Hi, next up is a floor-mounted four-axis robot arm that feeds stamping presses: it takes a blank off a stack, swings round and lays it in the die. The buyers are press shops with a fitter and ordinary hand tools, but no robot technician. They run the machines themselves and pay for every repair. So running into an end of travel should cost them a cheap spare, never a main part, and any motor has to come off with the arm still standing.

It carries 8 kg including the gripper and reaches 1,413 mm from the centre of its base. Stacks and dies lie 1.1 to 1.3 m out, and the tool face works there anywhere from 600 to 1,000 mm above the floor. It should swing at least 140 degrees each way, and the three main axes should do at least 180 degrees a second. The blank must stay flat within half a degree wherever the arm goes, and come back to the same spot within 0.1 mm. The shops' lifting gear takes 180 kg, so stay under that.

The floor already has four M20 anchors on 320 x 220 mm. Grippers fit ISO 9409-1-50-4-M6, and need air from a 6 mm hose at up to 7 bar and a 24 V socket with two inputs and two outputs. Our existing cabinet drives the arm from single-phase 220 V, 3.18 kVA; leave it as it is. Press shops are dusty, so IP40. We plan on 300 a year, and the arm without its cabinet should cost us no more than about 6,000 euros to build.

## Design

**What the press line asks of the joints**

The worst static case is full reach with the forearm level. With the lower arm leaning 70° forward, 8 kg puts 8 × 9.81 × (0.564 + 0.585) = 90 N m on the shoulder. The arms, wrist and linkage raise this to an estimated 313 N m, still to be tested. The waist carries no gravity torque, but it must start and stop the whole arm.

**Two hinged arms on a low shoulder**

A horizontal-arm robot on a vertical slide would keep the blank flat without help. It needs 400 mm of stroke, though, and its carriage would take 8 × 9.81 × 1.41 = 111 N m from the payload alone, on long ways that sit in press dust. Hinged arms have no ways to keep clean.

The shoulder stands 175 mm ahead of the waist axis and 662 mm above the floor. The arms are 600 and 585 mm long, and the tool axis lies 92 mm beyond the wrist. Reach is 175 + 600 sin 70° + 585 + 92 = 1,416 mm. At 1.3 m out, the arm leans about 60° to bring the tool face to 600 mm, and 48° for 1,000 mm.

**Keeping the blank flat without a fifth motor**

A powered wrist pitch would add a motor and reducer of about 2.6 kg, or 30 N m at the shoulder, plus another cable and another costly spare. Two parallelograms do the job passively. A rod runs from a post on the turret to a bell crank at the elbow, and a second from the crank to the wrist. Right- and left-hand threads let the fitter level the flange by turning a rod.

The price is geometry. The upper parallelogram lies flat at 39° of forearm rise, so the forearm stops at 30°. There the rod's lever is 159 × sin 8.9° = 25 mm. With an estimated 5 kg of wrist, the rod carries (8 + 5) × 9.81 × 0.092 / 0.025 = about 470 N. The crank is a deep casting on its inner side, where this rod pulls.

**Drives sized by holding, not only by speed**

| Joint | Motor and ratio | Rated / peak | Speed |
|---|---|---|---|
| Waist | 750 W, 81.9:1 | 157 / 470 N m | 219.8°/s |
| Shoulder | 1.5 kW, 121:1 | 412 / 1,029 N m | 222.2°/s |
| Elbow | 750 W, 81:1 | 160 / 412 N m | 272.7°/s |
| Tool | 400 W, 50:1 | 33 / 73 N m | 412.5°/s |

At the shoulder the motor could give 4.8 × 121 × 0.85 = 494 N m, but the reducer is rated at 412. Holding takes 76% of that. A gas balancer would relieve the motor, but it is a wearing part that the buyer must replace, so I leave it out. The motor turns at 4,481 rpm at full speed, against a limit of 5,000.

The elbow holds (8 + 5) × 9.81 × 0.585 = 75 N m plus the forearm's own weight. Driving it from the shoulder would take 8 kg off the elbow and 44 N m off the shoulder, but needs a third linkage. The drive stays at the elbow. Waist inertia is about 45 kg m² by estimate, so 470 N m reaches full speed in 45 × 3.84 / 470 = 0.37 s. An 8 kg blank 600 mm long has only 0.24 kg m² about the tool axis.

The three large joints use cycloidal reducers with their own main bearings. The tool axis uses a strain-wave unit with a crossed-roller bearing. Waist and elbow share one motor, so the shop stocks one spare for both.

**A pedestal that a hand can reach into**

The pedestal is welded from laser-cut S235. Its column opens to the rear, which gives access to the waist's cables and grease drain. At the throat the two side plates are 10 mm thick and 94 mm deep: 2 × 10 × 94² / 6 = 29 cm³, so the shoulder's peak torque bends them with 35 MPa. A cast pedestal would need a large pattern for no gain at 300 a year. The top plate is faced after welding, and a 35 mm mounting plate carries the reducer. The floor anchors are essential: at full reach the arm would tip without them.

**Hollow castings for the moving links**

Turret, lower arm, forearm, wrist housing and bell crank are sand castings in A356, solution treated and aged to T6. Steel dies would not pay at this volume, and welded steel links would load the shoulder and the mass limit. The forearm runs about 110 mm beside the lower arm and twists it, so the lower arm is a closed box. The forearm is hollow too, to save mass. Their walls are roughly 6 to 9 mm. Castings get 1.5° of draft and machining stock. The seats that set an arm's geometry are cut in one set-up.

**Stops that bend before a casting breaks**

Polyurethane sleeves on S355 pins meet cast or milled faces 2° beyond the limits of waist and shoulder and of the angle between the arms. Another guards the forearm's rise 1° past its limit. A rigid stop would pass a crash into the castings. Each pin has a soft neck instead. The shoulder's 19 mm neck gives wholly at about 17 kN, against 11.8 kN from peak torque and gravity, (1,029 + 313) / 0.114. Its skin yields from about 10 kN, so a full push from the drive may already bend it slightly. A thread in the nose draws the bent pin out.

**Cables up the middle of the waist**

An outside loop for ±160° would sweep the stack area. The cables run through the hollow waist reducer instead, held by a clip low in the column and a gland on a tall bracket. The 917 mm between them spreads the twist to 175° a metre. Acetal liners keep the cables off steel. The harness loops round shoulder, elbow and wrist, and parts at plugs in the elbow box, which also holds the gripper's 24 V socket. A 6 mm air hose goes on to the wrist.

**Building and repairing it**

The pedestal is welded and machined first. The waist reducer and mounting plate go into the turret on the bench, and that group is bolted down. Shoulder drive, lower arm, forearm and wrist follow, then boxes and cables, and last the crank and rods. The waist, shoulder and elbow motors come off from outside with their gears on; for the last two the arm must be propped first, as the brake leaves with the motor. A slipping prop would drop the arm on the fitter, so the shop's lifting gear must hold it while the motor comes off, then lower it onto a stop: the lower arm onto its forward one, or the forearm, with the lower arm upright, onto the folding one. The tool motor comes out upward once the flange, strain-wave unit and its generator are off.

**Check against the brief**

- Payload 8 kg, centred on the tool axis: static torque is within ratings on the estimated masses; endurance to be tested.
- Reach 1,413 mm: met, 1,416 mm.
- Tool face at 600 to 1,000 mm, 1.1 to 1.3 m out: met within the joint limits. The arms fold furthest at 1.1 m and 600 mm, to 89° between them, against a limit of 80°.
- Swing 140° each way: met, 160°.
- Speed 180°/s: met, 219.8°/s on the slowest main axis.
- Flat within 0.5°: to be tested. The crank's give is estimated to tilt the flange 0.13° at 30° of rise. There 0.5° is only 25 × 0.0087 = 0.22 mm at the upper rod, so the play of its rod ends and pins must be added up first.
- Repeatability 0.1 mm: to be tested. The waist gears' backlash of 2 × 0.08 mm alone lets the tool move 0.16 / 56 / 36.57 × 1,416 = 0.11 mm at full reach. Programs must approach each spot from one side, or the gears be cut closer.
- Mass under 180 kg: met. The pieces add up to an estimated 158 kg, and the rating of 165 kg leaves 7 kg for cables and grease.
- Anchors (22 mm holes on 320 × 220 mm), tool face and gripper socket: met. The air fittings take 10 bar against 7, but the hose has no rating in the model yet; it must be bought for at least 7. The flange is 70 mm across where it covers the reducer's output, too wide for grippers that centre on the outside, so its last 10 mm are turned to the standard's 63. That leaves 1.5 mm outside the screws' counterbores. The socket is on the elbow box, so the gripper needs its own cable along the forearm.
- IP40: to be tested; the box seams are 0.5 mm wide behind sponge strips.
- Supply 3.18 kVA: to be tested. The motors' ratings add up to 3.4 kW, so they cannot all run at full rating together. At peak torque and full speed the shoulder's motor alone would take 10 × 469 = 4,700 W. The arm's programs must therefore keep the motors' total draw under 3.18 kVA, perhaps with a slower cycle; how much slower is set on the first arm.
- Cheap crash repair: to be tested. The forearm's lowest angle has no pin of its own; the lug that limits folding guards it, by acting at 78° between the arms. Even at the shoulder's forward stop it halts the forearm 90 + 72 − 78 = 84° under level, an estimated 12° short of the wrist; acting at 58°, it would come 8° too late. Whether a bending pin stays within the 12° is to be tested. The waist's post can be changed only with the turret lifted off the mounting plate. The shoulder's sleeve and neck have little to spare against an estimated 308 J, so what they absorb must be worked out before release, and the neck's well widened if it falls short.
- Motors off with the arm standing: met for the waist and tool, and for the shoulder and elbow on their stops. Even the shoulder's 313 N m would load the weaker elbow pin with only 313 / 0.098 = 3.2 kN, and it gives at about 8 kN.
- 6,000 euros: not costed; castings and bought parts need quotes at 300 a year. The passive wrist, shared motor, catalogue reducers, welded pedestal and sand castings serve it.

The tool axis has only software limits, and an overrun would wind up the gripper's hose and cable. That stays open: either you count those as cheap spares, or the axis needs a stop. I accept three weak spots. The crank axle covers the elbow's hub screws, so the crank comes off before the forearm. The shoulder has no balancer. Replacing the main harness means threading its cables one by one.

May renewing a bent waist post cost your shops a lift of the turret?

design.py (build123d, millimetres) builds the pieces and their assembly, and ends with product, the parts list, where each made piece names the folder of its shop programs. Its other words: bodies: what moves as one, the first standing still; joins: how the copies of a body hold; joints: a tree, each at 0 in the pose drawn; loops: pins that close a linkage; couples: gears, screws, belts and cables; order: each copy with the way it comes from, and how far; show: about six seconds of the product at work; stands: false if it is held, hung or bolted down; mounted: what a wall, door or bench holds; carries: the load of its use; yearly: how many are made in a year; spec: the ratings, loads, sizes and flows of such a product; drives: what moves each axis; tools: tool points with their payload; unit: two parts of one bought reducer or screw; harnesses: wires and cables with their ends, holds and runs, cut to length. Part 1 of 5:

FILE: design.py
"""Four-axis press-tending robot, 8 kg payload, 1413 mm reach, on a welded C-shaped pedestal."""

from functools import cache
from math import acos, asin, atan2, cos, degrees, hypot, pi, radians, sin, sqrt, tan
from typing import NamedTuple

from build123d import *


PX, NX, PY, NY, PZ, NZ = (1, 0, 0), (-1, 0, 0), (0, 1, 0), (0, -1, 0), (0, 0, 1), (0, 0, -1)
PITCH = {3: 0.5, 4: 0.7, 5: 0.8, 6: 1, 8: 1.25, 10: 1.5, 12: 1.75, 14: 2, 16: 2}
TAP_DRILL = {3: 2.5, 4: 3.3, 5: 4.2, 6: 5, 8: 6.8, 10: 8.5, 12: 10.2, 14: 12, 16: 14}
CLEAR = {3: 3.4, 4: 4.5, 5: 5.5, 6: 6.6, 8: 9, 10: 11, 12: 13.5, 14: 15.5, 16: 18}
HEAD = {3: 5.5, 4: 7, 5: 8.5, 6: 10, 8: 13, 10: 16, 12: 18, 14: 21, 16: 24}
KEY = {3: 2.5, 4: 3, 5: 4, 6: 5, 8: 6, 10: 8, 12: 10, 14: 12, 16: 14}
LEAD_IN, PLAY, TIGHT = 0.5, 0.04, 0.02  # chamfer at every seat; what a pilot lacks of its bore, and a bearing seat (N7) of its ring
SEAL_LEAD, SEAL_LEAD_ANGLE = 2, 30  # the longer chamfer where an O-ring enters
EDGE_BREAK, CAST_RIM_R = 0.3, 1  # on cut edges that a hand meets, and on the rims of cast pockets
STOCK, TOP_STOCK, DRAFT = 2.5, 4.5, 1.5  # on the castings
HOLD_DOWN_D, HOLD_DOWN_SINK = 15.5, 5  # tooling holes, for work that is too wide for a vise


def polar(r, angle, centre=(0, 0)):
    return centre[0] + r * cos(radians(angle)), centre[1] + r * sin(radians(angle))


def ring(d, count, start=0, centre=(0, 0)):
    return [polar(d / 2, start + 360 * k / count, centre) for k in range(count)]


def corners(length, width, centre=(0, 0)):
    return [(centre[0] + i * length / 2, centre[1] + j * width / 2) for i, j in ((-1, -1), (1, -1), (1, 1), (-1, 1))]


def on_z(z, points):
    return [(x, y, z) for x, y in points]


def on_y(y, points):
    return [(x, y, z) for x, z in points]


def on_x(x, points):
    return [(x, y, z) for y, z in points]


def facing(point, out):
    return Plane(origin=point, z_dir=out).location


class Holes(NamedTuple):
    """A pattern of like holes. kind: drill, ream or tap; sink: a counterbore (d, depth) or a countersink (d,)."""
    at: list
    out: tuple
    d: float
    depth: float
    kind: str = "drill"
    through: bool = False
    sink: tuple = ()

    def seats(self, lift=0):
        return [facing(p, self.out) * Pos(0, 0, lift) for p in self.at]

    def threads(self):
        return [{"male": False, "d": self.d, "pitch": PITCH[self.d], "from": p, "to": Vector(p) - Vector(self.out) * self.depth} for p in self.at]


class Bore(NamedTuple):
    """A stepped bore. Each step is (diameter, depth from the face); those in fits are held to IT7 and have a lead-in; an O-ring enters the sealed one."""
    at: tuple
    out: tuple
    steps: tuple
    fits: tuple = ()
    sealed: float = 0

    def lead_in(self, d):
        """Length and angle to the axis."""
        return (SEAL_LEAD, SEAL_LEAD_ANGLE) if d == self.sealed else (LEAD_IN, 45)


class Notch(NamedTuple):
    """A zero notch in a face that looks along out: from its round end at, along way and out through the rim."""
    at: tuple
    out: tuple
    way: tuple


class Motor(NamedTuple):
    """A flanged servo motor; stator, brake and encoder are lengths, cap is the encoder's diameter; ribs stand beside each corner."""
    frame: int
    flange: int
    pilot: int
    spigot: int
    circle: int
    screw: int
    shaft: int
    reach: int
    key: int
    stator: int
    brake: int
    encoder: int
    cap: int
    ribs: int = 1


class Reducer(NamedTuple):
    """A cycloidal reducer. nose, face, seat, tail and length are depths behind its output face."""
    output: int
    collar: int
    flange: int
    pilot: int
    circle: int
    screw: int
    nose: int
    face: int
    seat: int
    tail: int
    length: int


class StopPin(NamedTuple):
    """spigot and neck are diameters; seat, free and nose are the lengths in the hole, from there to the buffer, and in the buffer."""
    spigot: int
    seat: int
    neck: int
    free: int
    nose: int


# Axes. The links' own frames have X along the link and Z toward the side that carries the lower arm.
SHOULDER_X, SHOULDER_Z, ARM_L, FORE_L, WRIST_X = 175, 662, 600, 585, 92
ARM_LEAN, FORE_RISE = 17.5, 17.5
REAR_PIN, FRONT_PIN = (-SHOULDER_X, 88), (124, 100)  # the short sides of the two parallelograms
REAR_ROD_Z, UPPER_ROD_Z = 137, 107
J1_SWING, J2_BACK, J2_FORWARD, J4_SWING = 160, 23, 70, 360
FOLDED, STRETCHED, FORE_TOP = 80, 165, 30  # between the arms; the forearm's highest angle
CASE_SCREWS = 16

# Drives
MOTOR_60 = Motor(60, 7, 50, 3, 70, 5, 14, 30, 5, 70, 32, 26, 58)
MOTOR_80 = Motor(80, 9, 70, 3, 90, 6, 19, 35, 6, 70, 32, 28, 62)
MOTOR_130 = Motor(130, 12, 110, 5, 145, 8, 22, 55, 6, 108, 42, 32, 84, 3)
MOTOR_RIB_PITCH = 5
SOCKET_H = 12
WAIST_RV = Reducer(130, 156, 190, 160, 175, 8, 7, 31, 53, 63, 70)
SHOULDER_RV = Reducer(135, 160, 190, 160, 175, 8, 7, 31, 55, 67, 76)
ELBOW_RV = Reducer(105, 123, 145, 124, 135, 6, 7, 25, 45, 55, 65)
WAIST_BOLTS, WAIST_HOLLOW = ring(100, 8, 22.5), 43
SHOULDER_BOLTS = [(x, y) for y in (-42, 42) for x in (-30, 0, 30)]
ELBOW_CLOCK = 60
ELBOW_BOLTS = [polar(y, ELBOW_CLOCK + 90, polar(x, ELBOW_CLOCK)) for y in (-27, 27) for x in (-23, 0, 23)]
SHOULDER_INPUT, ELBOW_INPUT = (35, 22, 104), (30, 17, 75)  # sleeve, shank, tip from the motor's face
HUB_DOWEL, FLANGE_DOWEL = (8, 16), (4, 10)  # clock each link on its reducer's output
DIAMOND_LAND, DIAMOND_W = 2, 6  # the hub dowels are diamond pins: the pilot centres, the two lands only clock
WAIST_DOWEL_AT, SHOULDER_DOWEL_AT, FLANGE_DOWEL_AT = (50, 0), (48, 27), (-26, 0)
ELBOW_DOWEL_AT = polar(39, ELBOW_CLOCK + 90, polar(13, ELBOW_CLOCK))
DRAIN_AT, DRAIN_RING, CRANK_WAY = (-48, 0), 10, 8  # where the waist's grease leaves its reducer; its way past a reducer's crank
MODULE, PINION_TEETH, WHEEL_TEETH, BACKLASH = 2, 25, 56, 0.08
WAIST_RATIO, SHOULDER_RATIO, ELBOW_RATIO, WAVE_RATIO = 36.57, 121, 81, 50
PINION_HUB, PINION_L, PINION_W, WHEEL_W, WHEEL_HUB, WHEEL_L, WHEEL_BORE = 34, 32, 14, 12, 54, 15, 50
PINION_KEYWAY = MOTOR_80.shaft / 2 + 2.8  # to DIN 6885
WHEEL_HOLES = Holes(on_z(WHEEL_W, ring(70, 6)), PZ, CLEAR[5], WHEEL_W, through=True, sink=(10, 5.5))
WAVE_FLANGE, WAVE_FLANGE_T, WAVE_BODY, WAVE_PILOT_L, WAVE_L, WAVE_OUTPUT, WAVE_HUB = 93, 11, 72, 8, 37, 60, 25
WAVE_BOLTS, WAVE_SEAM = ring(82, 8, 25), 16
SEAL_W, CORD, GROOVE_W, GROOVE_DEPTH = 7, 2, 2.7, 1.6  # lip seals and O-rings
PLUG_D, PLUG_SEAT, CLIP_T, CLIP_W, CLIP_SEAT = 26, 44, 1.5, 14, 26  # core holes and cable clips
WAIST_LOOM, MOTOR_LOOM, ARM_LOOM, FORE_LOOM = 25, 17, 18, 13.5

# Hard stops: polyurethane sleeves on pins meet cast lugs OVERRUN degrees past both limits of J1, of J2 and of the angle between the arms.
# A pin holds its drive's peak torque. In a crash its soft neck bends before its seat yields; pin and sleeve are then drawn by the thread in the nose, and renewed.
OVERRUN, BUFFER_D, BUFFER_H, WAIST_BUFFER = 2, 32, 16, (30, 24)
STOP_NOSE, BUFFER_BORE, STOP_COLLAR, STOP_LAND = 14, 13.5, 2, (0.05, 10)  # the sleeves are stretched on; only a land of the spigot is tight
STOP_WELL = (34, 18)  # room for a neck to bend
WAIST_PIN, RISE_PIN = StopPin(25, 32, 21, 39, WAIST_BUFFER[1]), StopPin(20, 40, 18, 43, BUFFER_H)  # they give at 11 and 7 kN
SHOULDER_PIN, ELBOW_PIN = StopPin(20, 55, 19, STOP_WELL[1], BUFFER_H), StopPin(20, 36, 15, STOP_WELL[1], BUFFER_H)  # at 17 and 8 kN
FORWARD_STOP, BACK_STOP, ELBOW_STOP = (114, 106), (157, 10), (98, 36)  # radius and angle of the pins: on the turret, and on the lower arm from its axis
# The upper parallelogram lies flat at a rise of 39 degrees. The bell crank keeps its attitude, so a pin on the forearm meets it at RISE_LIMIT, whatever the lean
RISE_STOP, RISE_LIMIT = (108, 28), FORE_TOP + 1
# Zeros, with the lower arm upright and the forearm level: a pin passes two reamed holes of J1 and J2, a key fits two notches of J3 and J4
ZERO_PIN, ZERO_NOTCH = 8, (6, 5, 14)  # the notch's width, depth and length
WAIST_ZERO, SHOULDER_ZERO = (119, 80), (120, 121)  # radius and angle


def beside(radius):
    """The angle from a buffer's middle to the radial face that meets it."""
    return degrees(asin(BUFFER_D / 2 / radius))


def pin_hole(pin, at, out):
    return Holes([at], out, pin.spigot, pin.seat + 0.5, "ream")


# Pedestal
FOOT_L, FOOT_W, FOOT_T, FOOT_CLIP = 480, 300, 15, (58, 45)
ANCHOR_D, ANCHOR_H = 20, 48
ANCHOR_HOLES = Holes(on_z(FOOT_T, corners(320, 220)), PZ, ANCHOR_D + 2, FOOT_T, through=True)
COLUMN_H, COLUMN_W, COLUMN_T, COLUMN_FRONT, COLUMN_THROAT, COLUMN_WING, THROAT_R = 353, 160, 10, 131, 37, -102, 48
WING_LOW, THROAT_LOW, THROAT_HIGH, WING_HIGH = 28, 82, 266, 306
COLUMN_BACK, COLUMN_BACK_T, VENT_D = 66, 6, 12
TOP_W, TOP_T, MOUNT_W, MOUNT_T, PLATE_R, TOP_HOLE = 310, 19, 300, 35, 25, 120
TOP_Z = FOOT_T + COLUMN_H
MOUNT_Z = TOP_Z + TOP_T
PLATE_BOLTS, PLATE_DOWELS = corners(245, 245), [(0, -122.5), (0, 122.5)]
TOP_TAPS = Holes(on_z(TOP_T, PLATE_BOLTS), PZ, 12, TOP_T, "tap", True)
TOP_DOWELS = Holes(on_z(TOP_T, PLATE_DOWELS), PZ, 12, TOP_T, "ream", True)
TOP_TOOLING = corners(150, 245)
TUBE_D, TUBE_BORE, TUBE_L, TUBE_FLANGE, TUBE_FLANGE_T, REGISTER = 42, 38, 122, 60, 4, 4
LINER_BORE, LINER_L, LINER_RIM, LINER_GRIP = 34, TUBE_L / 2 - 0.5, (43, 6), 0.08
STOP_R, STOP_ANGLE, STOP_GROOVE = 119, 120, (35, 28)
LEDGE_BORE, LEDGE_T, LINER_PLAY, CABLE_RELIEF = 41, 2, 0.5, 64  # a ledge holds the lower liner in; below it the way opens, clear of the twisting cables
LEDGE_DEPTH = REGISTER + TUBE_FLANGE_T + LINER_RIM[1] + LINER_PLAY
MOUNT_BORE = Bore((0, 0, MOUNT_T), PZ, ((WAIST_RV.output, REGISTER), (TUBE_FLANGE, REGISTER + TUBE_FLANGE_T), (LINER_RIM[0] + 2 * LINER_PLAY, LEDGE_DEPTH)),
                  (WAIST_RV.output, TUBE_FLANGE))
MOUNT_CABLE_WAY = Bore((0, 0, 0), NZ, ((CABLE_RELIEF, MOUNT_T - LEDGE_DEPTH - LEDGE_T), (LEDGE_BORE, MOUNT_T - REGISTER)))
MOUNT_HOLES = Holes(on_z(MOUNT_T, PLATE_BOLTS), PZ, CLEAR[12], MOUNT_T, through=True)
MOUNT_CARRIER = Holes(on_z(0, WAIST_BOLTS), NZ, CLEAR[10], MOUNT_T - REGISTER, through=True, sink=(18, 12))
MOUNT_DOWELS = Holes(on_z(0, PLATE_DOWELS), NZ, 12, 12, "ream")
MOUNT_STOP = Bore((*polar(STOP_R, STOP_ANGLE), MOUNT_T), PZ, ((WAIST_PIN.spigot, WAIST_PIN.seat + 0.5),), (WAIST_PIN.spigot,))
MOUNT_DRIFT = Holes(on_z(0, [MOUNT_STOP.at[:2]]), NZ, CLEAR[10], 5)  # to drive a bent post out
TOP_DRIFT = Holes(on_z(TOP_T, [MOUNT_STOP.at[:2]]), PZ, CLEAR[12], TOP_T, through=True)  # lets the drift in from below
MOUNT_ZERO = Holes(on_z(MOUNT_T, [polar(*WAIST_ZERO)]), PZ, ZERO_PIN, 12, "ream")
MOUNT_HUB_DOWEL = Holes(on_z(MOUNT_T - REGISTER, [WAIST_DOWEL_AT]), PZ, HUB_DOWEL[0], HUB_DOWEL[1] / 2 + 1, "ream")
MOUNT_DRAIN = Holes(on_z(0, [DRAIN_AT]), NZ, 8, MOUNT_T - REGISTER, "tap", True)  # grease out, reached through the column's throat
DRAIN_RECESS = Bore((*DRAIN_AT, MOUNT_T - REGISTER), PZ, ((DRAIN_RING + 2 * CORD, GROOVE_DEPTH),))
CLIP_POST_W, CLIP_POST_H = 40, 96
COLUMN_CLIP_TAP = Holes([(0, CLIP_POST_H, 0)], NZ, 6, COLUMN_T, "tap", True)

# Turret, from its underside
TURRET_Z, DISC_R, DISC_H, WAIST_SEAT = 460, 143, 46, 11
HUB_Z, HOUSING_R, HOUSING_NEAR, HOUSING_FAR, SHOULDER_SEAT = SHOULDER_Z - TURRET_Z, 110, 44, 30, 28
NECK = [(36, 44, -126, 126, 60, 139, 7), (56, 46, -106, 96, 96, 154, 16), (78, 50, -80, 64, 156, 184, 20),
        (104, 55, -54, 40, 206, 219, 16), (134, 62, -41, 27, 250, 256, 10), (170, 70, -38, 24, 262, 266, 10)]  # z, back, near, far, corner, front, radius
NECK_ROOM = [(24, 104, 126, -40, 40), (38, 100, 126, -42, 42), (42, 72, 120, -60, 60), (58, 70, 130, -72, 62), (78, 62, 158, -62, 46),
             (82, 63, 164, -58, 43), (86, 64, 170, -36, 22), (96, 65, 185, -36, 22), (100, 66, 132, -36, 22), (148, 76, 90, -28, 14)]  # z, back, front, near, far
BLOCK_ROOM = [(24, -22, 22, -123, -104), (38, -22, 22, -123, -102), (42, -22, 22, -123, -72), (88, -22, 22, -123, -72)]
BLOCK_W, BLOCK_Y, BLOCK_H, BLOCK_SEAT_Y, BLOCK_BLEND = 88, -133, 102, -32, 7
DECK_R, DECK_H, MOTOR_BOSS_R, MOTOR_ANGLE = 100, 78, 57, 120
WAIST_MOTOR = polar(MODULE * (PINION_TEETH + WHEEL_TEETH) / 2, MOTOR_ANGLE)
PAD_W, PAD_Y, PAD_H = 60, -146, 50
WHEEL_Z, CENTRE_BEARING, TUBE_SEAL = 43, (50, 65, 7), 55
CENTRE_SEAT, CENTRE_SPRING = CENTRE_BEARING[1] + 0.03, (58, 64.5, 0.4, 2)  # the outer ring slides in (G7), under a wave washer: bore, outside, strip, room
CENTRE_FLOOR = WHEEL_Z + WHEEL_L + CENTRE_BEARING[2] + CENTRE_SPRING[3]
WAIST_BORE = Bore((0, 0, 0), NZ, ((194, WAIST_SEAT), (WAIST_RV.pilot, 23), (126, 57), (CENTRE_SEAT, CENTRE_FLOOR), (TUBE_SEAL, CENTRE_FLOOR + SEAL_W + 1)),
                  (WAIST_RV.pilot, CENTRE_SEAT, TUBE_SEAL), WAIST_RV.pilot)
CABLE_WAY = 47
PINION_BORE = Bore((*WAIST_MOTOR, DECK_H), PZ, ((MOTOR_80.pilot, 4), (60, 42)), (MOTOR_80.pilot,))
SHOULDER_BORE = Bore((SHOULDER_X, -HOUSING_NEAR, HUB_Z), NY, ((193, HOUSING_NEAR - SHOULDER_SEAT), (SHOULDER_RV.pilot, 41)), (SHOULDER_RV.pilot,), SHOULDER_RV.pilot)
SHOULDER_MOTOR_BORE = Bore((SHOULDER_X, HOUSING_FAR, HUB_Z), PY, ((MOTOR_130.pilot, 6), (52, 17), (42, 34)), (MOTOR_130.pilot, 52))
POST_FOOT, POST_FOOT_T, POST_Y, POST_FACE, POST_T, POST_W, POST_R, POST_RIB = (92, 58), 15, -106, 122, 25, 36, 16, (16, 130)
POST_BOLTS = corners(68, 34)
POST_H = HUB_Z + REAR_PIN[1] - BLOCK_H - POST_FOOT_T
BRACKET_T, BRACKET_W, BRACKET_H, BRACKET_Y, BRACKET_FOOT, MOTOR_CLIP_AT = 6, 60, 460, -33, -75, (-20, 270)
BRACKET_BOLTS = [(-15, -60), (15, -60)]
WAIST_TAPS = Holes(on_z(WAIST_SEAT, ring(WAIST_RV.circle, CASE_SCREWS)), NZ, 8, 15, "tap")
WAIST_MOTOR_TAPS = Holes(on_z(DECK_H, ring(MOTOR_80.circle, 4, MOTOR_ANGLE + 45, WAIST_MOTOR)), PZ, 6, 13, "tap")
WAIST_PORTS = Holes(on_z(DECK_H + 5, [(-58, 0), (34, 45)]), PZ, 8, 27, "tap", True, (16, 5))  # grease in, and the vent
POST_TAPS = Holes([(x, y + POST_Y, BLOCK_H) for x, y in POST_BOLTS], PZ, 8, 17, "tap")
BRACKET_TAPS = Holes(on_z(BLOCK_H, BRACKET_BOLTS), PZ, 8, 17, "tap")
PAD_TAPS = Holes(on_y(PAD_Y, corners(22, 22, (0, 26))), NY, 5, 7, "tap")
SHOULDER_TAPS = Holes(on_y(-SHOULDER_SEAT, ring(SHOULDER_RV.circle, CASE_SCREWS, 0, (SHOULDER_X, HUB_Z))), NY, 8, 18, "tap")
SHOULDER_MOTOR_TAPS = Holes(on_y(HOUSING_FAR, ring(MOTOR_130.circle, 4, 45, (SHOULDER_X, HUB_Z))), PY, 8, 16, "tap")
SHOULDER_PORTS = Holes(on_y(HOUSING_FAR, ring(146, 2, 90, (SHOULDER_X, HUB_Z))), PY, 8, 34, "tap", True)  # grease in, and the vent
STOP_EAR, EAR_Z = [(100, 111), (140, 114), (178, 128), (178, 141), (100, 162)], (-6, 42)  # corners as radius and angle
PIN_EAR, EAR_WELL = [(100, 90), (126, 97), (136, 104), (138, 115), (100, 116)], 40
PIN_EAR_Z = (HOUSING_NEAR - STOP_WELL[1] - SHOULDER_PIN.seat, HOUSING_NEAR - STOP_WELL[1])  # the ear seats the pin's whole spigot
BACK_LUG, BACK_LUG_FACE = (141, 171, 26, 59), BACK_STOP[1] + 90 + J2_BACK + OVERRUN + beside(BACK_STOP[0])  # radii, thickness, top
LUG_RELIEF, LUG_RELIEF_D = polar(116, 225, (SHOULDER_X, HUB_Z)), 44  # the neck is faced where the lower arm's lug passes
TURRET_PIN = Holes(on_y(-PIN_EAR_Z[1], [polar(*FORWARD_STOP, (SHOULDER_X, HUB_Z))]), NY, SHOULDER_PIN.spigot, PIN_EAR_Z[1] + HOUSING_FAR, "ream", True)
TURRET_TOOLING = Holes(on_z(STOP_GROOVE[1], [polar(STOP_R, angle) for angle in (72, 170)]), NZ, CLEAR[6], 22, through=True)
TURRET_ZEROS = (Holes(on_z(STOP_GROOVE[1], [polar(*WAIST_ZERO)]), NZ, ZERO_PIN, 20, "ream", True),
                Holes(on_y(-EAR_Z[1], [polar(*SHOULDER_ZERO, (SHOULDER_X, HUB_Z))]), NY, ZERO_PIN, EAR_Z[1] - EAR_Z[0], "ream", True))

# Lower arm
ARM_HUB_R, ARM_TIP_R, ARM_WAIST_R, ARM_PARTING, ARM_EDGE_R, ARM_WALL = 98, 76, 580, 97, 9, 8
ARM_CROWN = ((-105, 107), (290, 163), (685, 118))  # the outer face, an arc along the arm
ARM_FACE, ARM_ARCH, ARM_TIP_FACE = 62, (330, 92), 80  # the inner face at the shoulder, the waist and the elbow
SHOULDER_FLOOR, CAST_FLOOR, SHOULDER_SPOT, SHOULDER_POCKET = 99, 100.5, 150, (83, (104, 16), 34)  # radius, centre and radius of its tip
ELBOW_FLOOR, ELBOW_POCKET, ELBOW_SCOOP, SCOOP_FLOOR = 118, (60, (556, 6), 42), ((530, 8), 36, (506, 14), 25), 138
OVAL_PADS, OVAL = [(182, 26, 164), (445, 21, 164)], (66, 30)
ARM_HOLLOW, ARM_CORE_HOLES = (177, 465), [(200, 26), (315, 30), (430, 24)]
ARM_CORE_R = ARM_WALL / 2  # keeps the box's corners thin enough for its walls to feed them
SHOULDER_OUT, ELBOW_SEAT = SHOULDER_SEAT + SHOULDER_RV.seat, 47
ELBOW_OUT = ELBOW_SEAT + ELBOW_RV.seat
ARM_SHOULDER_BORE = Bore((0, 0, ARM_FACE), NZ, ((164, 16), (SHOULDER_RV.output, SHOULDER_OUT - ARM_FACE)), (SHOULDER_RV.output,))
ARM_ELBOW_BORE = Bore((ARM_L, 0, ARM_TIP_FACE), NZ, ((127, 7), (ELBOW_RV.output, ELBOW_OUT - ARM_TIP_FACE)), (ELBOW_RV.output,))
AXLE_FLANGE, AXLE_FLANGE_T, AXLE_PILOT, AXLE_PILOT_L = 104, 12, 26, 4
ARM_AXLE_BORE = Bore((ARM_L, 0, ELBOW_FLOOR + STOCK), PZ, ((AXLE_FLANGE + 4, STOCK), (AXLE_PILOT, STOCK + 5)), (AXLE_PILOT,))
ARM_SHOULDER_HOLES = Holes(on_z(SHOULDER_FLOOR, SHOULDER_BOLTS), PZ, CLEAR[14], SHOULDER_FLOOR - SHOULDER_OUT, through=True)
ARM_ELBOW_HOLES = Holes([(ARM_L + x, y, ELBOW_FLOOR) for x, y in ELBOW_BOLTS], PZ, CLEAR[10], ELBOW_FLOOR - ELBOW_OUT, through=True, sink=(21, 12.5))
AXLE_BOLTS = ring(88, 4, ELBOW_CLOCK)
ARM_TOOLING = ring(52, 2, ELBOW_CLOCK, (ARM_L, 0))
AXLE_TAPS = Holes([(ARM_L + x, y, ELBOW_FLOOR) for x, y in AXLE_BOLTS], PZ, 6, 15, "tap")
ARM_CLIP_Z = 70
ARM_CLIP_TAPS = Holes(on_z(ARM_CLIP_Z, [(275, 12), (360, 12)]), NZ, 6, 12, "tap")
ARM_EARTH_TAP = Holes([(338, 64, ARM_CLIP_Z)], NZ, 6, 18, "tap")
ARM_BOSSES = ARM_CLIP_TAPS.at + ARM_EARTH_TAP.at
ARM_LUG, ARM_LUG_FACE = (98, 126, 36, 46), FORWARD_STOP[1] + beside(FORWARD_STOP[0]) - 90 + J2_FORWARD + OVERRUN  # radii, thickness, tip
ARM_WELLS = [Bore(at, NZ, (STOP_WELL,)) for at in ((*polar(*BACK_STOP), ARM_FACE), (*polar(ELBOW_STOP[0], 180 - ELBOW_STOP[1], (ARM_L, 0)), ARM_TIP_FACE))]
ARM_PINS = [pin_hole(pin, (*well.at[:2], well.at[2] + STOP_WELL[1]), NZ) for pin, well in zip((SHOULDER_PIN, ELBOW_PIN), ARM_WELLS)]
# Old grease leaves both reducers at their output ends, by a hole in the seat and a cross hole to the hub's rim
SHOULDER_OUTLET = Holes([(-45, 0, SHOULDER_OUT)], NZ, 10, 8)  # at the elbow a tooling hole serves
SHOULDER_DRAIN = Holes([(-ARM_HUB_R, 0, SHOULDER_OUT + 8)], NX, TAP_DRILL[8], ARM_HUB_R + SHOULDER_OUTLET.at[0][0])
ELBOW_DRAIN = Holes([(ARM_TOOLING[0][0], ARM_TIP_R, ELBOW_OUT + 7)], PY, TAP_DRILL[8], ARM_TIP_R - ARM_TOOLING[0][1])
DRAIN_TAPS = [hole._replace(d=8, depth=11, kind="tap") for hole in (SHOULDER_DRAIN, ELBOW_DRAIN)]
ARM_DOWELS = [Holes([at], NZ, HUB_DOWEL[0], HUB_DOWEL[1] / 2 + 1, "ream")
              for at in ((*SHOULDER_DOWEL_AT, SHOULDER_OUT), (ARM_L + ELBOW_DOWEL_AT[0], ELBOW_DOWEL_AT[1], ELBOW_OUT))]
ARM_ZERO = Holes(on_z(ARM_FACE, [polar(SHOULDER_ZERO[0], SHOULDER_ZERO[1] - 90)]), NZ, ZERO_PIN, 12, "ream")
ARM_NOTCH = Notch((ARM_L, ARM_TIP_R - 6, ARM_TIP_FACE), NZ, PY)

# Bell crank and rods
AXLE_D, AXLE_SHOULDER, CRANK_BEARING, CRANK_BEARING_Z, CRANK_SPACER = 25, 31, (25, 47, 12), 134, 9  # the inner spacer is matched for a light preload
CRANK_HUB_R, CRANK_BACK, CRANK_MID, CRANK_FACE, CRANK_BOSS_R = 35, 131, 161, 172, 19
# Both ends of each bar: half width, outer and inner depth. They are deep on the inner side, where the upper rod pulls
REAR_SPOKE, FRONT_SPOKE = ((14, 10.5, 10.5), (10, 9.5, 9.5)), ((14, 10.5, 25), (11, 10.5, 25))
CRANK_BAR, CRANK_WEB = ((9, 8.5, 8.5), (9, 9.5, 20)), (85, 8)
# The rib behind the bar ends in the rise stop's lug. Rows: z, from and to along the bar, half width
CRANK_RIB = [(CRANK_MID, 10, 292, 8.6), (142, 75, 290, 8), (140, 90, 218, 7.9), (121, 191, 217.3, 7.4)]
RISE_LUG_FACE = polar(RISE_STOP[0], RISE_STOP[1] + RISE_LIMIT)[0] - BUFFER_D / 2
CRANK_CAP, CAP_T = 68, 4
END_WASHER, END_WASHER_T = 30, 4
CRANK_BORE = Bore((0, 0, CRANK_FACE), PZ, ((CRANK_BEARING[1] - TIGHT, CRANK_FACE - CRANK_BEARING_Z), (41, CRANK_FACE - CRANK_BACK)), (CRANK_BEARING[1] - TIGHT,))
CRANK_CAP_BOLTS, WRIST_CAP_BOLTS = ring(57, 4, 20), ring(46, 4, 45)
CRANK_TAPS = Holes(on_z(CRANK_FACE, CRANK_CAP_BOLTS), PZ, 3, 7, "tap")
AXLE_L = CRANK_BEARING_Z + 2 * CRANK_BEARING[2] + CRANK_SPACER - 0.5 - ELBOW_FLOOR
AXLE_HOLES = Holes(on_z(AXLE_FLANGE_T, AXLE_BOLTS), PZ, CLEAR[6], AXLE_FLANGE_T, through=True)
AXLE_END_TAP = Holes([(0, 0, AXLE_L)], PZ, 6, 14, "tap")
EYE_D, EYE_W, BALL_D, BALL_W, EYE_REACH, EYE_THREAD, PIN_D = 38, 15, 28.5, 21, 64, 28, 16  # rod end PHS 16
ROD_D, ROD_STUD, ROD_SHOULDER, ROD_FLATS, ROD_FLAT_AT, ROD_FLAT_L, LOCK_NUT_H = 20, 34, 77, 17, 6, 18, 8
SLEEVE_D, SLEEVE_BORE, NUT_H = 25, 16.1, 10.8
PIN_PLAY, PIN_HEAD, PIN_THREAD, PIN_SEAT = 0.02, (24, 11, 8), (12, 18), 11  # shoulder screws to ISO 7379: each ball sits on the ground shank
PIN_LENGTHS = {"Post pin": 40, "Rear pin": 50, "Front pin": 80, "Wrist pin": 70}
EYE_SPACER = REAR_ROD_Z - BALL_W / 2 - POST_FACE
CRANK_BOSSES = [(*pin, z + BALL_W / 2 + EYE_SPACER) for pin, z in ((REAR_PIN, REAR_ROD_Z), (FRONT_PIN, UPPER_ROD_Z))]  # their inner faces
CRANK_PINS = [Holes([(x, y, CRANK_FACE)], PZ, PIN_D, CRANK_FACE - z, "ream", True) for x, y, z in CRANK_BOSSES]

# Forearm
FORE_HUB_R, FORE_NEAR, FORE_FAR, FORE_ROOT_R, FORE_TIP_R, FORE_BELLY_R = 79, 78, -46, 78, 22, 2500
FORE_ROOT_W, FORE_TIP_W, FORE_EDGE_R, FORE_WALL, FORE_EYE_R, FORE_EYE_W = 41, 26, 8, 6, 26, 28  # widths from the middle
FORE_SLOPE = degrees(asin((FORE_ROOT_R - FORE_TIP_R) / FORE_L))
FORE_HOLLOW, FORE_CORE_HOLES = (106, 535), [(135, 3), (310, 6), (485, 4)]
ELBOW_MOTOR_Z, MOTOR_WELL = 5, 126
BOX_PAD_H, BOX_PAD_L = 83, 56
ELBOW_LUG = [(70, 0), (108, 0), (108, 14), (64, 36)]  # along and behind its radial face
ELBOW_LUG_FACES = {1: OVERRUN - FOLDED - ELBOW_STOP[1] + beside(ELBOW_STOP[0]), -1: -OVERRUN - STRETCHED - ELBOW_STOP[1] - beside(ELBOW_STOP[0])}
FOLDED_LUG_Z = (14, 54)  # where its buttress leaves the hub, and meets the lug
CLAMP_PAD, CLAMP_FLAT = (24, -26, 32), 101  # flats for the vise, opposite the box pad: length and ends of one on the hub, which runs up into the lug so that the mould can part; height of one on the lug
RISE_BOSS = (polar(62, RISE_STOP[1]), 27, polar(*RISE_STOP), 20)  # from the collar out to the rise stop's pin
FORE_PIN = pin_hole(RISE_PIN, (*polar(*RISE_STOP), FORE_NEAR), PZ)
FORE_NOTCH = Notch((-70, 0, FORE_NEAR), PZ, NX)
TOP_FACE = Rot(0, 0, -FORE_SLOPE)  # the forearm's straight back, on which the elbow box stands
TOP_OUT = (*polar(1, 90 - FORE_SLOPE), 0)
ELBOW_BORE = Bore((0, 0, FORE_NEAR), PZ, ((147, FORE_NEAR - ELBOW_SEAT), (ELBOW_RV.pilot, 53)), (ELBOW_RV.pilot,), ELBOW_RV.pilot)
ELBOW_MOTOR_BORE = Bore((0, 0, 0), NZ, ((116, ELBOW_MOTOR_Z), (MOTOR_80.pilot, 9), (42, 18), (35, 26)), (MOTOR_80.pilot, 42))
EYE_BORE = Bore((FORE_L, 0, FORE_EYE_W), PZ, ((AXLE_D, 2 * FORE_EYE_W),), (AXLE_D,))
ELBOW_TAPS = Holes(on_z(ELBOW_SEAT, ring(ELBOW_RV.circle, CASE_SCREWS)), PZ, 6, 12, "tap")
ELBOW_MOTOR_TAPS = Holes(on_z(ELBOW_MOTOR_Z, ring(MOTOR_80.circle, 4, 45)), NZ, 6, 13, "tap")
ELBOW_PORTS = Holes(on_z(ELBOW_MOTOR_Z, ring(96, 2)), NZ, 8, 21, "tap", True)  # grease in, and the vent
FORE_CLIP_Z = -44
FORE_CLIP_TAPS = Holes(on_z(FORE_CLIP_Z, [(265, 2), (385, 2)]), NZ, 6, 22, "tap", True)
STRAP_BOLTS, ELBOW_BOX_BOLTS = [(-11, 62), (11, 62)], [(-15, -18), (15, 18)]
STRAP_TAPS = Holes([tuple((TOP_FACE * Pos(p)).position) for p in on_y(BOX_PAD_H, STRAP_BOLTS)], TOP_OUT, 5, 12, "tap", True)
ELBOW_BOX_TAPS = Holes([tuple((TOP_FACE * Pos(p)).position) for p in on_y(BOX_PAD_H, ELBOW_BOX_BOLTS)], TOP_OUT, 6, 12, "tap")
SHAFT_TAP = Holes([(*polar(FORE_EYE_R, 90 - FORE_SLOPE, (FORE_L, 0)), 0)], TOP_OUT, 8, 16, "tap", True)
NAME_PLATE, NAME_PLATE_AT, NAME_PLATE_TURN = (165, 36, 0.8), (278, 6), -2

# Wrist: X forward, Y up, from its pivot
WRIST_FRONT, WRIST_W, WRIST_UNDER, WRIST_DECK, WAVE_SEAT, WAVE_BOSS_R = 144, 50, -12, 12, -24, 47
CHEEK_R, CHEEK_W, FORK_W, FORK_X, APEX_R, APEX_Z, MOTOR_POCKET = 29, 54, 30, 33, 17, 60, 66
TOWER = [(12, 2, 143, -49, 49, 36), (34, 12, 141, -16, 48.5, 27), (60, 37, 139, 12, 48, 17),
         (86, 65, 137.5, 25, 47.5, 11), (102, 84, 136, 29, 47, 8), (112, 104, 131, 33, 46.5, 6)]  # y, back, front, far, near, radius
WRIST_BEARING, WRIST_BEARING_Z, WRIST_SPACER_D, SHAFT_FLAT = (25, 37, 7), 42, 28.5, (14, 1)
WRIST_CAP = 56
WRIST_SHIM = (AXLE_D + 0.1, 35, 0.5)  # chosen from 0.2 to 0.8, so that clamping the inner rings puts no thrust on the balls
JOURNAL, SHAFT_LEAD = AXLE_D - 0.02, 1  # the inner rings of crank and wrist slide on (g6) and are clamped
SHAFT_L = 2 * (WRIST_BEARING_Z + WRIST_BEARING[2] - 0.5)
SHAFT_END_TAPS = [Holes([(0, 0, side * SHAFT_L / 2)], (0, 0, side), 6, 14, "tap") for side in (1, -1)]  # also to draw it out
CHEEK_WAY = 30  # guides the spacers while the wrist is hung
CHEEK_BORES = [Bore((0, 0, side * CHEEK_W), (0, 0, side), ((WRIST_BEARING[1] - TIGHT, CHEEK_W - WRIST_BEARING_Z), (34, CHEEK_W - WRIST_BEARING_Z + 1), (CHEEK_WAY, CHEEK_W)),
                    (WRIST_BEARING[1] - TIGHT,)) for side in (1, -1)]
WAVE_BORE = Bore((WRIST_X, WAVE_SEAT, 0), NY, ((WAVE_BODY, 9), (56, 18), (35, 28), (30, 36)), (WAVE_BODY, 35), WAVE_BODY)
WRIST_MOTOR_BORE = Bore((WRIST_X, WRIST_DECK, 0), PY, ((MOTOR_60.pilot, 4),))
WAVE_TAPS = Holes([(WRIST_X + x, WAVE_SEAT, z) for x, z in WAVE_BOLTS], NY, 5, 11, "tap")
WRIST_MOTOR_TAPS = Holes(on_y(WRIST_DECK, ring(MOTOR_60.circle, 4, 45, (WRIST_X, 0))), PY, 5, 11, "tap")
CHEEK_TAPS = [Holes(on_z(side * CHEEK_W, WRIST_CAP_BOLTS), (0, 0, side), 3, 7, "tap") for side in (1, -1)]
APEX_TAP = Holes([(*FRONT_PIN, APEX_Z)], PZ, PIN_THREAD[0], 38, "tap", True)
APEX_BORE = Bore(APEX_TAP.at[0], PZ, ((PIN_D, PIN_SEAT - 2),), (PIN_D,))
WRIST_NOTCH = Notch((WRIST_X, WAVE_SEAT, -43), NY, NZ)
WRIST_FLAT, WRIST_CLIP_AT, WRIST_CLIP_ANGLE = (74, 50), (58, 23), 20  # the seat of the loom's bracket, and the middle of its flange
WRIST_BRACKET_TAPS = Holes([(x, 0, 1 - WRIST_W) for x in (72, 90)], NZ, 5, 11, "tap")
AIR_IN = Holes([(44, 0, -WRIST_W)], NZ, 5, 6, "tap", sink=(12, 1))
AIR_ELBOW_ANGLE = -50
AIR_OUT = Holes([(44, WRIST_UNDER, -41)], NY, 5, 12, "tap", sink=(12, 1))
FLANGE_D, FLANGE_T, FLANGE_RIM, FLANGE_RECESS, FLANGE_RECESS_L = 70, 15, 2, 31.5, 6
TOOL_END = (63, 10)  # diameter and length of the flange's end, on which some grippers centre
FLANGE_BOLTS = ring(52, 8, 22.5)
FLANGE_HOLES = Holes(on_z(FLANGE_T, FLANGE_BOLTS), PZ, CLEAR[4], FLANGE_T, through=True, sink=(8, FLANGE_T - 4.5))
TOOL_TAPS = Holes(on_z(FLANGE_T, ring(50, 4, 45)), PZ, 6, FLANGE_T, "tap", True)
TOOL_DOWEL = Holes(on_z(FLANGE_T, ring(50, 1)), PZ, 6, FLANGE_T, "ream", True)
FLANGE_DOWEL_HOLE = Holes(on_z(FLANGE_T, [FLANGE_DOWEL_AT]), PZ, FLANGE_DOWEL[0], FLANGE_T, "ream", True)
FLANGE_NOTCH = Notch((0, 4 - TOOL_END[0] / 2, FLANGE_T), PZ, NY)

# Boxes: X from the back wall, Y up from the floor, Z from the wall that faces the lid
SHEET, SEAM, LIP, LIP_HOLE, CLINCH_HOLE = 1.5, 0.5, 20, 12, 5.4
BASE_BOX, BASE_BOX_X = (94, 176, 84), -250
ELBOW_BOX, ELBOW_BOX_X = (160, 164, 80), -63
BASE_BOX_BOLTS, EARTH_BOLT = [(26, 66), (70, 66), (26, 16)], (48, 66)
BOX_TAPS = Holes([(BASE_BOX_X + x, BASE_BOX[2] / 2 - z, FOOT_T) for x, z in BASE_BOX_BOLTS + [EARTH_BOLT]], PZ, 6, FOOT_T, "tap", True)
INLET_AT, INLET_CUT, INLET_BOLTS, INLET_FLANGE, INLET_H = (48, 30), (60, 35), (83, 32), (93, 43, 4), 26  # heavy-duty housing, size 10B
BASE_GLAND_AT, AIR_INLET_AT, BASE_BOARD_AT = (30, 32), (122, 52), (47, 122)
INLET_EARTHS, INLET_EARTH_L = [(-24, -12), (24, -12)], 8  # the two earth terminals of the insert's frame
EARTH_BAR_AT, BAR_L, BAR_W, BAR_WAYS, BAR_PITCH, BAR_BOLTS = (58, 58), 96, 9, 12, 6.5, 86
GASKET, GASKET_SQUEEZE, SEALER_R = 3, 0.75, 7  # sponge strip in the lids, and a drop of resin in each lower corner
HOLDER_BORE, HOLDER_D, HOLDER_H, HOLDER_BOLTS = 34, 44, 14, [(0, -28), (0, 28)]
ARM_GLAND_AT, MOTOR_GLAND_AT, ELBOW_BOARD_AT, TOOL_SOCKET_AT, ELBOW_AIR_AT = (24, 112), (140, 126), (62, 40), (100, 58), (84, 100)
STUD_D, STUD_L, BOX_STUDS = 4, 10, [(20, 55), (132, 84)]  # clinched earth studs
FORE_GLAND_AT = (40, 40)
STRAP_T, STRAP_W, STRAP_FOOT = 3, 40, 32
STRAP_SCREWS = corners(24, 66, (0, 64))
BOARD, BOARD_HOLES, STANDOFF_H, STANDOFF_D = (80, 60, 1.6), (70, 50), 12, 4.2
SOCKET_PITCH, SOCKET_ROW, CELL_ROW, CELL_PEG = 24, -14, 16, (23.2, -6)
ENCODER_PINS = ("+5V", "GND", "SD+", "SD-", "VBAT", "SCREEN")
TRUNK_PINS = ("+5V", "GND", "A+", "A-", "B+", "B-", "SCREEN")
GLANDS = {"Waist": (40, 46, 28, WAIST_LOOM), "Arm": (32, 36, 21, ARM_LOOM), "Elbow": (25, 30, 17, 13), "Forearm": (20, 24, 13, 12.5)}  # thread, flats, passage, bundle


def half_section(*points):
    """The half section (radius, z) of a round piece."""
    with BuildSketch(Plane.XZ) as section:
        Polygon(*points, align=None)
    return section.sketch


def turned(*points):
    with BuildPart() as body:
        revolve(half_section(*points), Axis.Z)
    return body.part


def drill_size(holes):
    return {"tap": TAP_DRILL.get(holes.d), "ream": round(holes.d) - (0.2 if holes.d <= 13 else 0.5), "drill": holes.d}[holes.kind]


def drilled_depth(holes):
    """How deep the drill's full diameter goes: blind threads and reamed holes need room under the tool."""
    if holes.through or holes.kind == "drill":
        return holes.depth
    return holes.depth + (3 * PITCH[holes.d] if holes.kind == "tap" else 2)


def drill(*patterns):
    """Cuts patterns of holes into the part being built."""
    for holes in patterns:
        r, deep, pilot = holes.d / 2, drilled_depth(holes), drill_size(holes) / 2
        points = [(0, 0)]
        if len(holes.sink) == 2:
            points += [(holes.sink[0] / 2, 0), (holes.sink[0] / 2, -holes.sink[1]), (r, -holes.sink[1])]
        elif holes.sink:
            points += [(holes.sink[0] / 2, 0), (r, r - holes.sink[0] / 2)]
        else:
            points += [(r, 0)]
        points += [(r, -holes.depth)]
        if deep > holes.depth:
            points += [(pilot, -holes.depth), (pilot, -deep)]
        cutter = turned(*points, (0, -deep - (0 if holes.through else 0.6 * pilot)))
        with Locations(*holes.seats()):
            add(cutter, mode=Mode.SUBTRACT)


def bore(*bores):
    """Cuts stepped bores into the part being built."""
    for b in bores:
        points, top = [(0, 0)], 0
        for d, depth in b.steps:
            lead, angle = b.lead_in(d)
            points += [(d / 2 + lead * tan(radians(angle)), -top), (d / 2, -top - lead)] if d in b.fits else [(d / 2, -top)]
            points += [(d / 2, -depth)]
            top = depth
        add(facing(b.at, b.out) * turned(*points, (0, -top)), mode=Mode.SUBTRACT)


def spot_face(at, out, d, height=10):
    add(facing(at, out) * turned((0, 0), (d / 2, 0), (d / 2, height), (0, height)), mode=Mode.SUBTRACT)


def notch(n):
    """Cuts a zero notch into the part being built."""
    width, depth, length = ZERO_NOTCH
    with BuildSketch(Plane(n.at, n.way, n.out)) as slot:
        SlotCenterPoint((length / 2, 0), (0, 0), width)
    extrude(slot.sketch, -depth, mode=Mode.SUBTRACT)


def tooling_holes(places, low, high):
    return (Holes(on_z(high, places), PZ, CLEAR[6], high - low, through=True),
            Holes(on_z(high, places), PZ, HOLD_DOWN_D, HOLD_DOWN_SINK), Holes(on_z(low, places), NZ, HOLD_DOWN_D, HOLD_DOWN_SINK))

def block(x0, x1, y0, y1, z0, z1, mode=Mode.ADD):
    with Locations(((x0 + x1) / 2, (y0 + y1) / 2, (z0 + z1) / 2)):
        Box(abs(x1 - x0), abs(y1 - y0), abs(z1 - z0), mode=mode)


def pear(a, ra, b, rb, waist=None):
    """Two circles and their tangents; with a waist, the right-hand tangent is a hollow arc of that radius."""
    span, heading = hypot(b[0] - a[0], b[1] - a[1]), degrees(atan2(b[1] - a[1], b[0] - a[0]))
    side = degrees(acos((ra - rb) / span))
    leave, arrive = -side, -side
    if waist:
        leave = -degrees(acos((span**2 + (ra + waist) ** 2 - (rb + waist) ** 2) / (2 * span * (ra + waist))))
        arrive = degrees(acos((span**2 + (rb + waist) ** 2 - (ra + waist) ** 2) / (2 * span * (rb + waist)))) - 180
    p, q = polar(ra, heading + leave, a), polar(rb, heading + arrive, b)
    r, s = polar(rb, heading + side, b), polar(ra, heading + side, a)
    with BuildSketch() as outline:
        with BuildLine():
            RadiusArc(p, q, waist) if waist else Line(p, q)
            ThreePointArc(q, polar(rb, heading, b), r)
            Line(r, s)
            ThreePointArc(s, polar(ra, heading + 180, a), p)
        make_face()
    return outline.sketch


def rounded_box(plane, u0, u1, v0, v1, radius, back_radius=None):
    with BuildSketch(plane) as section:
        with Locations(((u0 + u1) / 2, (v0 + v1) / 2)):
            Rectangle(u1 - u0, v1 - v0)
        fillet(section.vertices().group_by(Axis.X)[-1], radius)
        fillet(section.vertices().group_by(Axis.X)[0], back_radius or radius)
    return section.sketch


def rounded_outline(points, radius):
    with BuildSketch() as outline:
        Polygon(*points, align=None)
        fillet(outline.vertices(), radius)
    return outline.sketch


def sleeve(bore_d, d, length):
    with BuildPart() as part:
        with BuildSketch():
            Circle(d / 2)
            Circle(bore_d / 2, mode=Mode.SUBTRACT)
        extrude(amount=length)
    return part.part


# Pedestal


def make_foot_plate():
    x, y, (dx, dy) = FOOT_L / 2, FOOT_W / 2, FOOT_CLIP
    with BuildPart() as plate:
        with BuildSketch():
            Polygon((x, y - dy), (x - dx, y), (dx - x, y), (-x, y - dy), (-x, dy - y), (dx - x, -y), (x - dx, -y), (x, dy - y), align=None)
        extrude(amount=FOOT_T)
        chamfer(plate.edges().filter_by(Plane.XY), EDGE_BREAK)
        drill(ANCHOR_HOLES, BOX_TAPS)
    return plate.part


def make_column_side():
    with BuildPart() as plate:
        with BuildSketch() as outline:
            Polygon((COLUMN_WING, 0), (COLUMN_FRONT, 0), (COLUMN_FRONT, COLUMN_H), (COLUMN_WING, COLUMN_H), (COLUMN_WING, WING_HIGH),
                    (COLUMN_THROAT, THROAT_HIGH), (COLUMN_THROAT, THROAT_LOW), (COLUMN_WING, WING_LOW), align=None)
            fillet(outline.vertices().group_by(Axis.X)[1], THROAT_R)
            fillet(outline.vertices().group_by(Axis.X)[0].sort_by(Axis.Y)[1:3], 8)
        extrude(amount=COLUMN_T)
        chamfer(plate.edges().filter_by(Plane.XY).filter_by_position(Axis.Y, 1, COLUMN_H - 1), EDGE_BREAK)
    return plate.part


def column_wall(thickness, vented):
    with BuildPart() as plate:
        with BuildSketch():
            Rectangle(COLUMN_H, COLUMN_W - 2 * COLUMN_T)
            if vented:
                Circle(VENT_D / 2, mode=Mode.SUBTRACT)
        extrude(amount=thickness)
    return plate.part


def make_column_front():
    return column_wall(COLUMN_T, False)


def make_column_back():
    return column_wall(COLUMN_BACK_T, True)


def make_clip_post():  # holds the harness low on the waist's axis
    with BuildPart() as post:
        with BuildSketch():
            Rectangle(CLIP_POST_W, CLIP_POST_H, align=(Align.CENTER, Align.MIN))
            with Locations((0, CLIP_POST_H)):
                Circle(CLIP_POST_W / 2)
        extrude(amount=COLUMN_T)
        drill(COLUMN_CLIP_TAP)
    return post.part


def make_top_plate():
    with BuildPart() as plate:
        with BuildSketch():
            RectangleRounded(TOP_W, TOP_W, PLATE_R)
            Circle(TOP_HOLE / 2, mode=Mode.SUBTRACT)
        extrude(amount=TOP_T)
        chamfer(plate.edges().filter_by(Plane.XY), EDGE_BREAK)
        drill(TOP_TAPS, TOP_DOWELS, TOP_DRIFT, *tooling_holes(TOP_TOOLING, 0, TOP_T)[:2])
    return plate.part


def make_mounting_plate():
    with BuildPart() as plate:
        with BuildSketch():
            RectangleRounded(MOUNT_W, MOUNT_W, PLATE_R)
        extrude(amount=MOUNT_T)
        chamfer(plate.edges().filter_by(Plane.XY), EDGE_BREAK)
        bore(MOUNT_CABLE_WAY)
        chamfer([rims.sort_by(Axis.Z)[0] for rims in plate.edges(Select.LAST).filter_by(GeomType.CIRCLE).group_by(SortBy.RADIUS)], LEAD_IN)
        bore(MOUNT_BORE, MOUNT_STOP, DRAIN_RECESS)
        drill(MOUNT_HOLES, MOUNT_CARRIER, MOUNT_DOWELS, MOUNT_HUB_DOWEL, MOUNT_DRAIN, MOUNT_DRIFT, MOUNT_ZERO)
    return plate.part


def pulling_tap(pin):
    return Holes([(0, 0, pin.free + pin.nose)], PZ, 6, 10, "tap")


def stop_pin(pin):
    pilot, land, collar = (pin.spigot - PLAY) / 2, (pin.spigot + STOP_LAND[0]) / 2, pin.spigot / 2 + STOP_COLLAR
    neck, nose, top = pin.neck / 2, STOP_NOSE / 2, pin.free + pin.nose
    with BuildPart() as part:
        revolve(half_section((0, -pin.seat), (pilot - 1, -pin.seat), (pilot, 2 - pin.seat), (pilot, -STOP_LAND[1] - 1), (land, -STOP_LAND[1]), (land, 0),
                             (collar, 0), (collar, STOP_COLLAR - 1), (neck + 1, STOP_COLLAR), (neck, STOP_COLLAR + 1), (neck, pin.free),
                             (nose, pin.free), (nose, top - 1), (nose - 1, top), (0, top)), Axis.Z)
        drill(pulling_tap(pin))
    return part.part


def make_stop_post():
    return stop_pin(WAIST_PIN)


def make_stop_pin():
    return stop_pin(SHOULDER_PIN)


def make_elbow_stop_pin():
    return stop_pin(ELBOW_PIN)


def make_rise_stop_pin():
    return stop_pin(RISE_PIN)


def make_cable_tube():  # keeps the waist's grease from the harness
    r, rim, inner = TUBE_D / 2, (TUBE_FLANGE - PLAY) / 2, TUBE_BORE / 2
    flange = TUBE_FLANGE_T - 0.1  # stays under the reducer's seat; its O-ring holds it down
    with BuildPart() as tube:
        revolve(half_section((inner + 1, 0), (rim, 0), (rim, flange), (r, flange), (r, TUBE_L - 2), (r - 1, TUBE_L),
                             (inner + LEAD_IN, TUBE_L), (inner, TUBE_L - LEAD_IN), (inner, 1)), Axis.Z)
    return tube.part


def make_tube_liner():  # one from each end of the cable tube, so that no cable meets steel
    r, inner, rim, top = (TUBE_BORE + LINER_GRIP) / 2, LINER_BORE / 2, LINER_RIM[0] / 2, LINER_RIM[1]
    with BuildPart() as liner:
        revolve(half_section((inner + LEAD_IN, -LINER_L), (r - LEAD_IN, -LINER_L), (r, 2 - LINER_L), (r, 0), (rim, 0), (rim, top),
                             (inner + 3, top), (inner + 1, top - 2), (inner, 0), (inner, 3 - LINER_L)), Axis.Z)
    return liner.part


# Turret


def arm_back(x):
    """The lower arm's straight back, x from the shoulder."""
    return ARM_HUB_R + (ARM_TIP_R - ARM_HUB_R) * x / ARM_L


STOP_SWEEP = J1_SWING + OVERRUN - degrees((STOP_GROOVE[0] - WAIST_BUFFER[0]) / 2 / STOP_R)
MOTOR_SEAT, POST_SEAT = MOTOR_80.frame + 3, BLOCK_W + 14


def neck_section(z, back, near, far, corner, front, radius):
    with BuildSketch(Plane.XY.offset(z)) as section:
        with BuildLine():
            Spline((corner, near), ((3 * front + corner) / 4, near * 0.55), (front, 0), tangents=((front - corner, -near / 2), (0, 1)))
            Spline((front, 0), ((3 * front + corner) / 4, far * 0.55), (corner, far), tangents=((0, 1), (corner - front, far / 2)))
            Polyline((corner, far), (back + 3, far), (back, 0), (back + 3, near), (corner, near))
        make_face()
        fillet([v for v in section.vertices() if abs(v.Y) > 1], radius)
    return section.sketch


def roof(height):
    """Keeps what lies under two drafted planes that meet over the parting."""
    eaves = height - 160 * tan(radians(DRAFT))
    with BuildSketch(Plane.YZ) as gable:
        Polygon((-160, -10), (160, -10), (160, eaves), (0, height), (-160, eaves), align=None)
    extrude(gable.sketch, 160, both=True, mode=Mode.INTERSECT)


def block_blend(y, half, z):
    """A section of the blend between the post block's sides and the disc."""
    with BuildSketch(Plane.XZ.offset(-y)) as section:
        with Locations((0, z)):
            Rectangle(2 * (half + BLOCK_BLEND - 1), 2 * (BLOCK_BLEND - 1))
        with Locations(*[(side * (half + BLOCK_BLEND), z + BLOCK_BLEND) for side in (1, -1)]):
            Circle(BLOCK_BLEND + 0.3, mode=Mode.SUBTRACT)
    return section.sketch


@cache
def turret_room():
    """What the core leaves hollow: skirt, neck and post block. The waist's buffer runs in the skirt's groove and stops at its ends."""
    with BuildPart() as room:
        with BuildSketch(Plane.XY.offset(-2 * STOCK)):
            SlotArc(Edge.make_circle(STOP_R, start_angle=-STOP_SWEEP, end_angle=STOP_SWEEP), STOP_GROOVE[0], rotation=STOP_ANGLE)
        extrude(amount=STOP_GROOVE[1] + 2 * STOCK, dir=PZ)
        fillet(room.edges().group_by(Axis.Z)[-1], 3)
        for rows in (NECK_ROOM, BLOCK_ROOM):
            loft([rounded_box(Plane.XY.offset(z), *sides, 6) for z, *sides in rows], ruled=True)
    return room.part


@cache
def turret_casting():
    """As cast, without its core; parted across the shoulder's axis."""
    lean, near, far = tan(radians(DRAFT)), HOUSING_NEAR + STOCK, HOUSING_FAR + STOCK
    shoulder = Plane.XZ.shift_origin((SHOULDER_X, 0, HUB_Z))
    with BuildPart() as housing:
        revolve(half_section((0, -far), (HOUSING_R - far * lean, -far), (HOUSING_R, 0), (HOUSING_R - near * lean, near), (0, near)), Axis.Z)
        fillet(housing.edges().filter_by(GeomType.CIRCLE).sort_by(Axis.Z)[0], 10)
        fillet(housing.edges().filter_by(GeomType.CIRCLE).sort_by(Axis.Z)[-1], 6)
        # One ear carries the back stop's lug and the zero hole, the other the forward stop's pin
        for height in EAR_Z:
            extrude(rounded_outline([polar(*corner) for corner in STOP_EAR], 4), height, taper=DRAFT)
        for height in (PIN_EAR_Z[0], PIN_EAR_Z[1] + STOCK):
            extrude(rounded_outline([polar(*corner) for corner in PIN_EAR], 4), height, taper=DRAFT)
        extrude(Rot(0, 0, BACK_LUG_FACE) * rounded_box(Plane.XY.offset(EAR_Z[1] - 1), *BACK_LUG[:2], 0, BACK_LUG[2], 3), BACK_LUG[3] - EAR_Z[1] + 1, taper=DRAFT)
    with BuildPart() as deck:
        extrude(Plane.XY.offset(30) * pear((0, 0), DECK_R, WAIST_MOTOR, MOTOR_BOSS_R), 60)
        roof(DECK_H + 5)
    with BuildPart() as post_block:
        loft([rounded_box(Plane.XZ.offset(-y), -BLOCK_W / 2 - grow, BLOCK_W / 2 + grow, 20, BLOCK_H + STOCK + grow, 3)
              for y, grow in ((BLOCK_Y, 0), (0, 3), (12, 2))], ruled=True)
        loft([block_blend(y, BLOCK_W / 2 + 3 * (1 - y / BLOCK_Y), DISC_H + 3 + y * lean) for y in (BLOCK_Y + 4, BLOCK_SEAT_Y)], ruled=True)
    with BuildPart() as turret:
        with BuildSketch(Plane.XY.offset(-STOCK)):
            Circle(DISC_R)
        extrude(amount=DISC_H + 10)
        roof(DISC_H + 3)
        fillet(turret.edges().filter_by(GeomType.ELLIPSE), 4)
        loft([neck_section(*row) for row in NECK])
        add(shoulder.location * housing.part)
        add(deck.part)
        add(post_block.part)
        extrude(rounded_box(Plane.XZ.offset(-PAD_Y - 15), -PAD_W / 2, PAD_W / 2, -2, PAD_H, 2), 15 + STOCK, taper=DRAFT)
    return turret.part


def make_turret():
    with BuildPart() as turret:
        add(turret_casting())
        add(turret_room(), mode=Mode.SUBTRACT)
        Cylinder(CABLE_WAY / 2, 2 * TUBE_L, mode=Mode.SUBTRACT)
        # Machined faces: underside, post seat, side pad, both sides of the shoulder housing, motor seat
        block(-160, 160, -160, 160, -10, 0, Mode.SUBTRACT)
        block(-POST_SEAT / 2, POST_SEAT / 2, BLOCK_Y - 20, BLOCK_SEAT_Y, BLOCK_H, BLOCK_H + 10, Mode.SUBTRACT)
        block(-40, 40, PAD_Y - 10, PAD_Y, -10, 60, Mode.SUBTRACT)
        with BuildSketch(Plane.XZ.offset(HOUSING_NEAR)):
            with Locations((SHOULDER_X, HUB_Z)):
                Circle(HOUSING_R)
            with Locations(LUG_RELIEF):
                Circle(LUG_RELIEF_D / 2)
        extrude(amount=40, mode=Mode.SUBTRACT)
        spot_face(TURRET_PIN.at[0], NY, EAR_WELL, 30)
        with BuildSketch(Plane.XZ.offset(-HOUSING_FAR)):
            with Locations((SHOULDER_X, HUB_Z)):
                Circle(HOUSING_R - 2)
        extrude(amount=-40, mode=Mode.SUBTRACT)
        with BuildSketch(Plane.XY.offset(DECK_H)):
            with Locations(WAIST_MOTOR):
                RectangleRounded(MOTOR_SEAT, MOTOR_SEAT, 10, rotation=MOTOR_ANGLE)
        extrude(amount=40, mode=Mode.SUBTRACT)
        bore(WAIST_BORE, PINION_BORE, SHOULDER_BORE, SHOULDER_MOTOR_BORE)
        drill(WAIST_TAPS, WAIST_MOTOR_TAPS, WAIST_PORTS, POST_TAPS, BRACKET_TAPS, PAD_TAPS, SHOULDER_TAPS, SHOULDER_MOTOR_TAPS, SHOULDER_PORTS)
        drill(TURRET_PIN, *TURRET_ZEROS, TURRET_TOOLING)
    return turret.part


def gear_outline(teeth):
    """Involute teeth of 20 degrees, the first one on +X."""
    pitch = MODULE * teeth / 2
    base, root, tip = pitch * cos(radians(20)), pitch - 1.25 * MODULE, pitch + MODULE
    start = max(base, root)

    def half(r):
        pressure = acos(min(base / r, 1))
        return degrees((pi * MODULE / 2 - BACKLASH) / (2 * pitch) + tan(radians(20)) - radians(20) - tan(pressure) + pressure)

    radii = [start + (tip - start) * k / 4 for k in range(5)]
    with BuildSketch() as outline:
        with BuildLine():
            for k in range(teeth):
                a, b = 360 * k / teeth, 360 * (k + 1) / teeth
                for side in (-1, 1):
                    Spline(*[polar(r, a + side * half(r)) for r in radii])
                    if root < start:
                        Line(polar(root, a + side * half(start)), polar(start, a + side * half(start)))
                ThreePointArc(polar(tip, a - half(tip)), polar(tip, a), polar(tip, a + half(tip)))
                Line(polar(root, a + half(start)), polar(root, b - half(start)))
        make_face()
    return outline.sketch
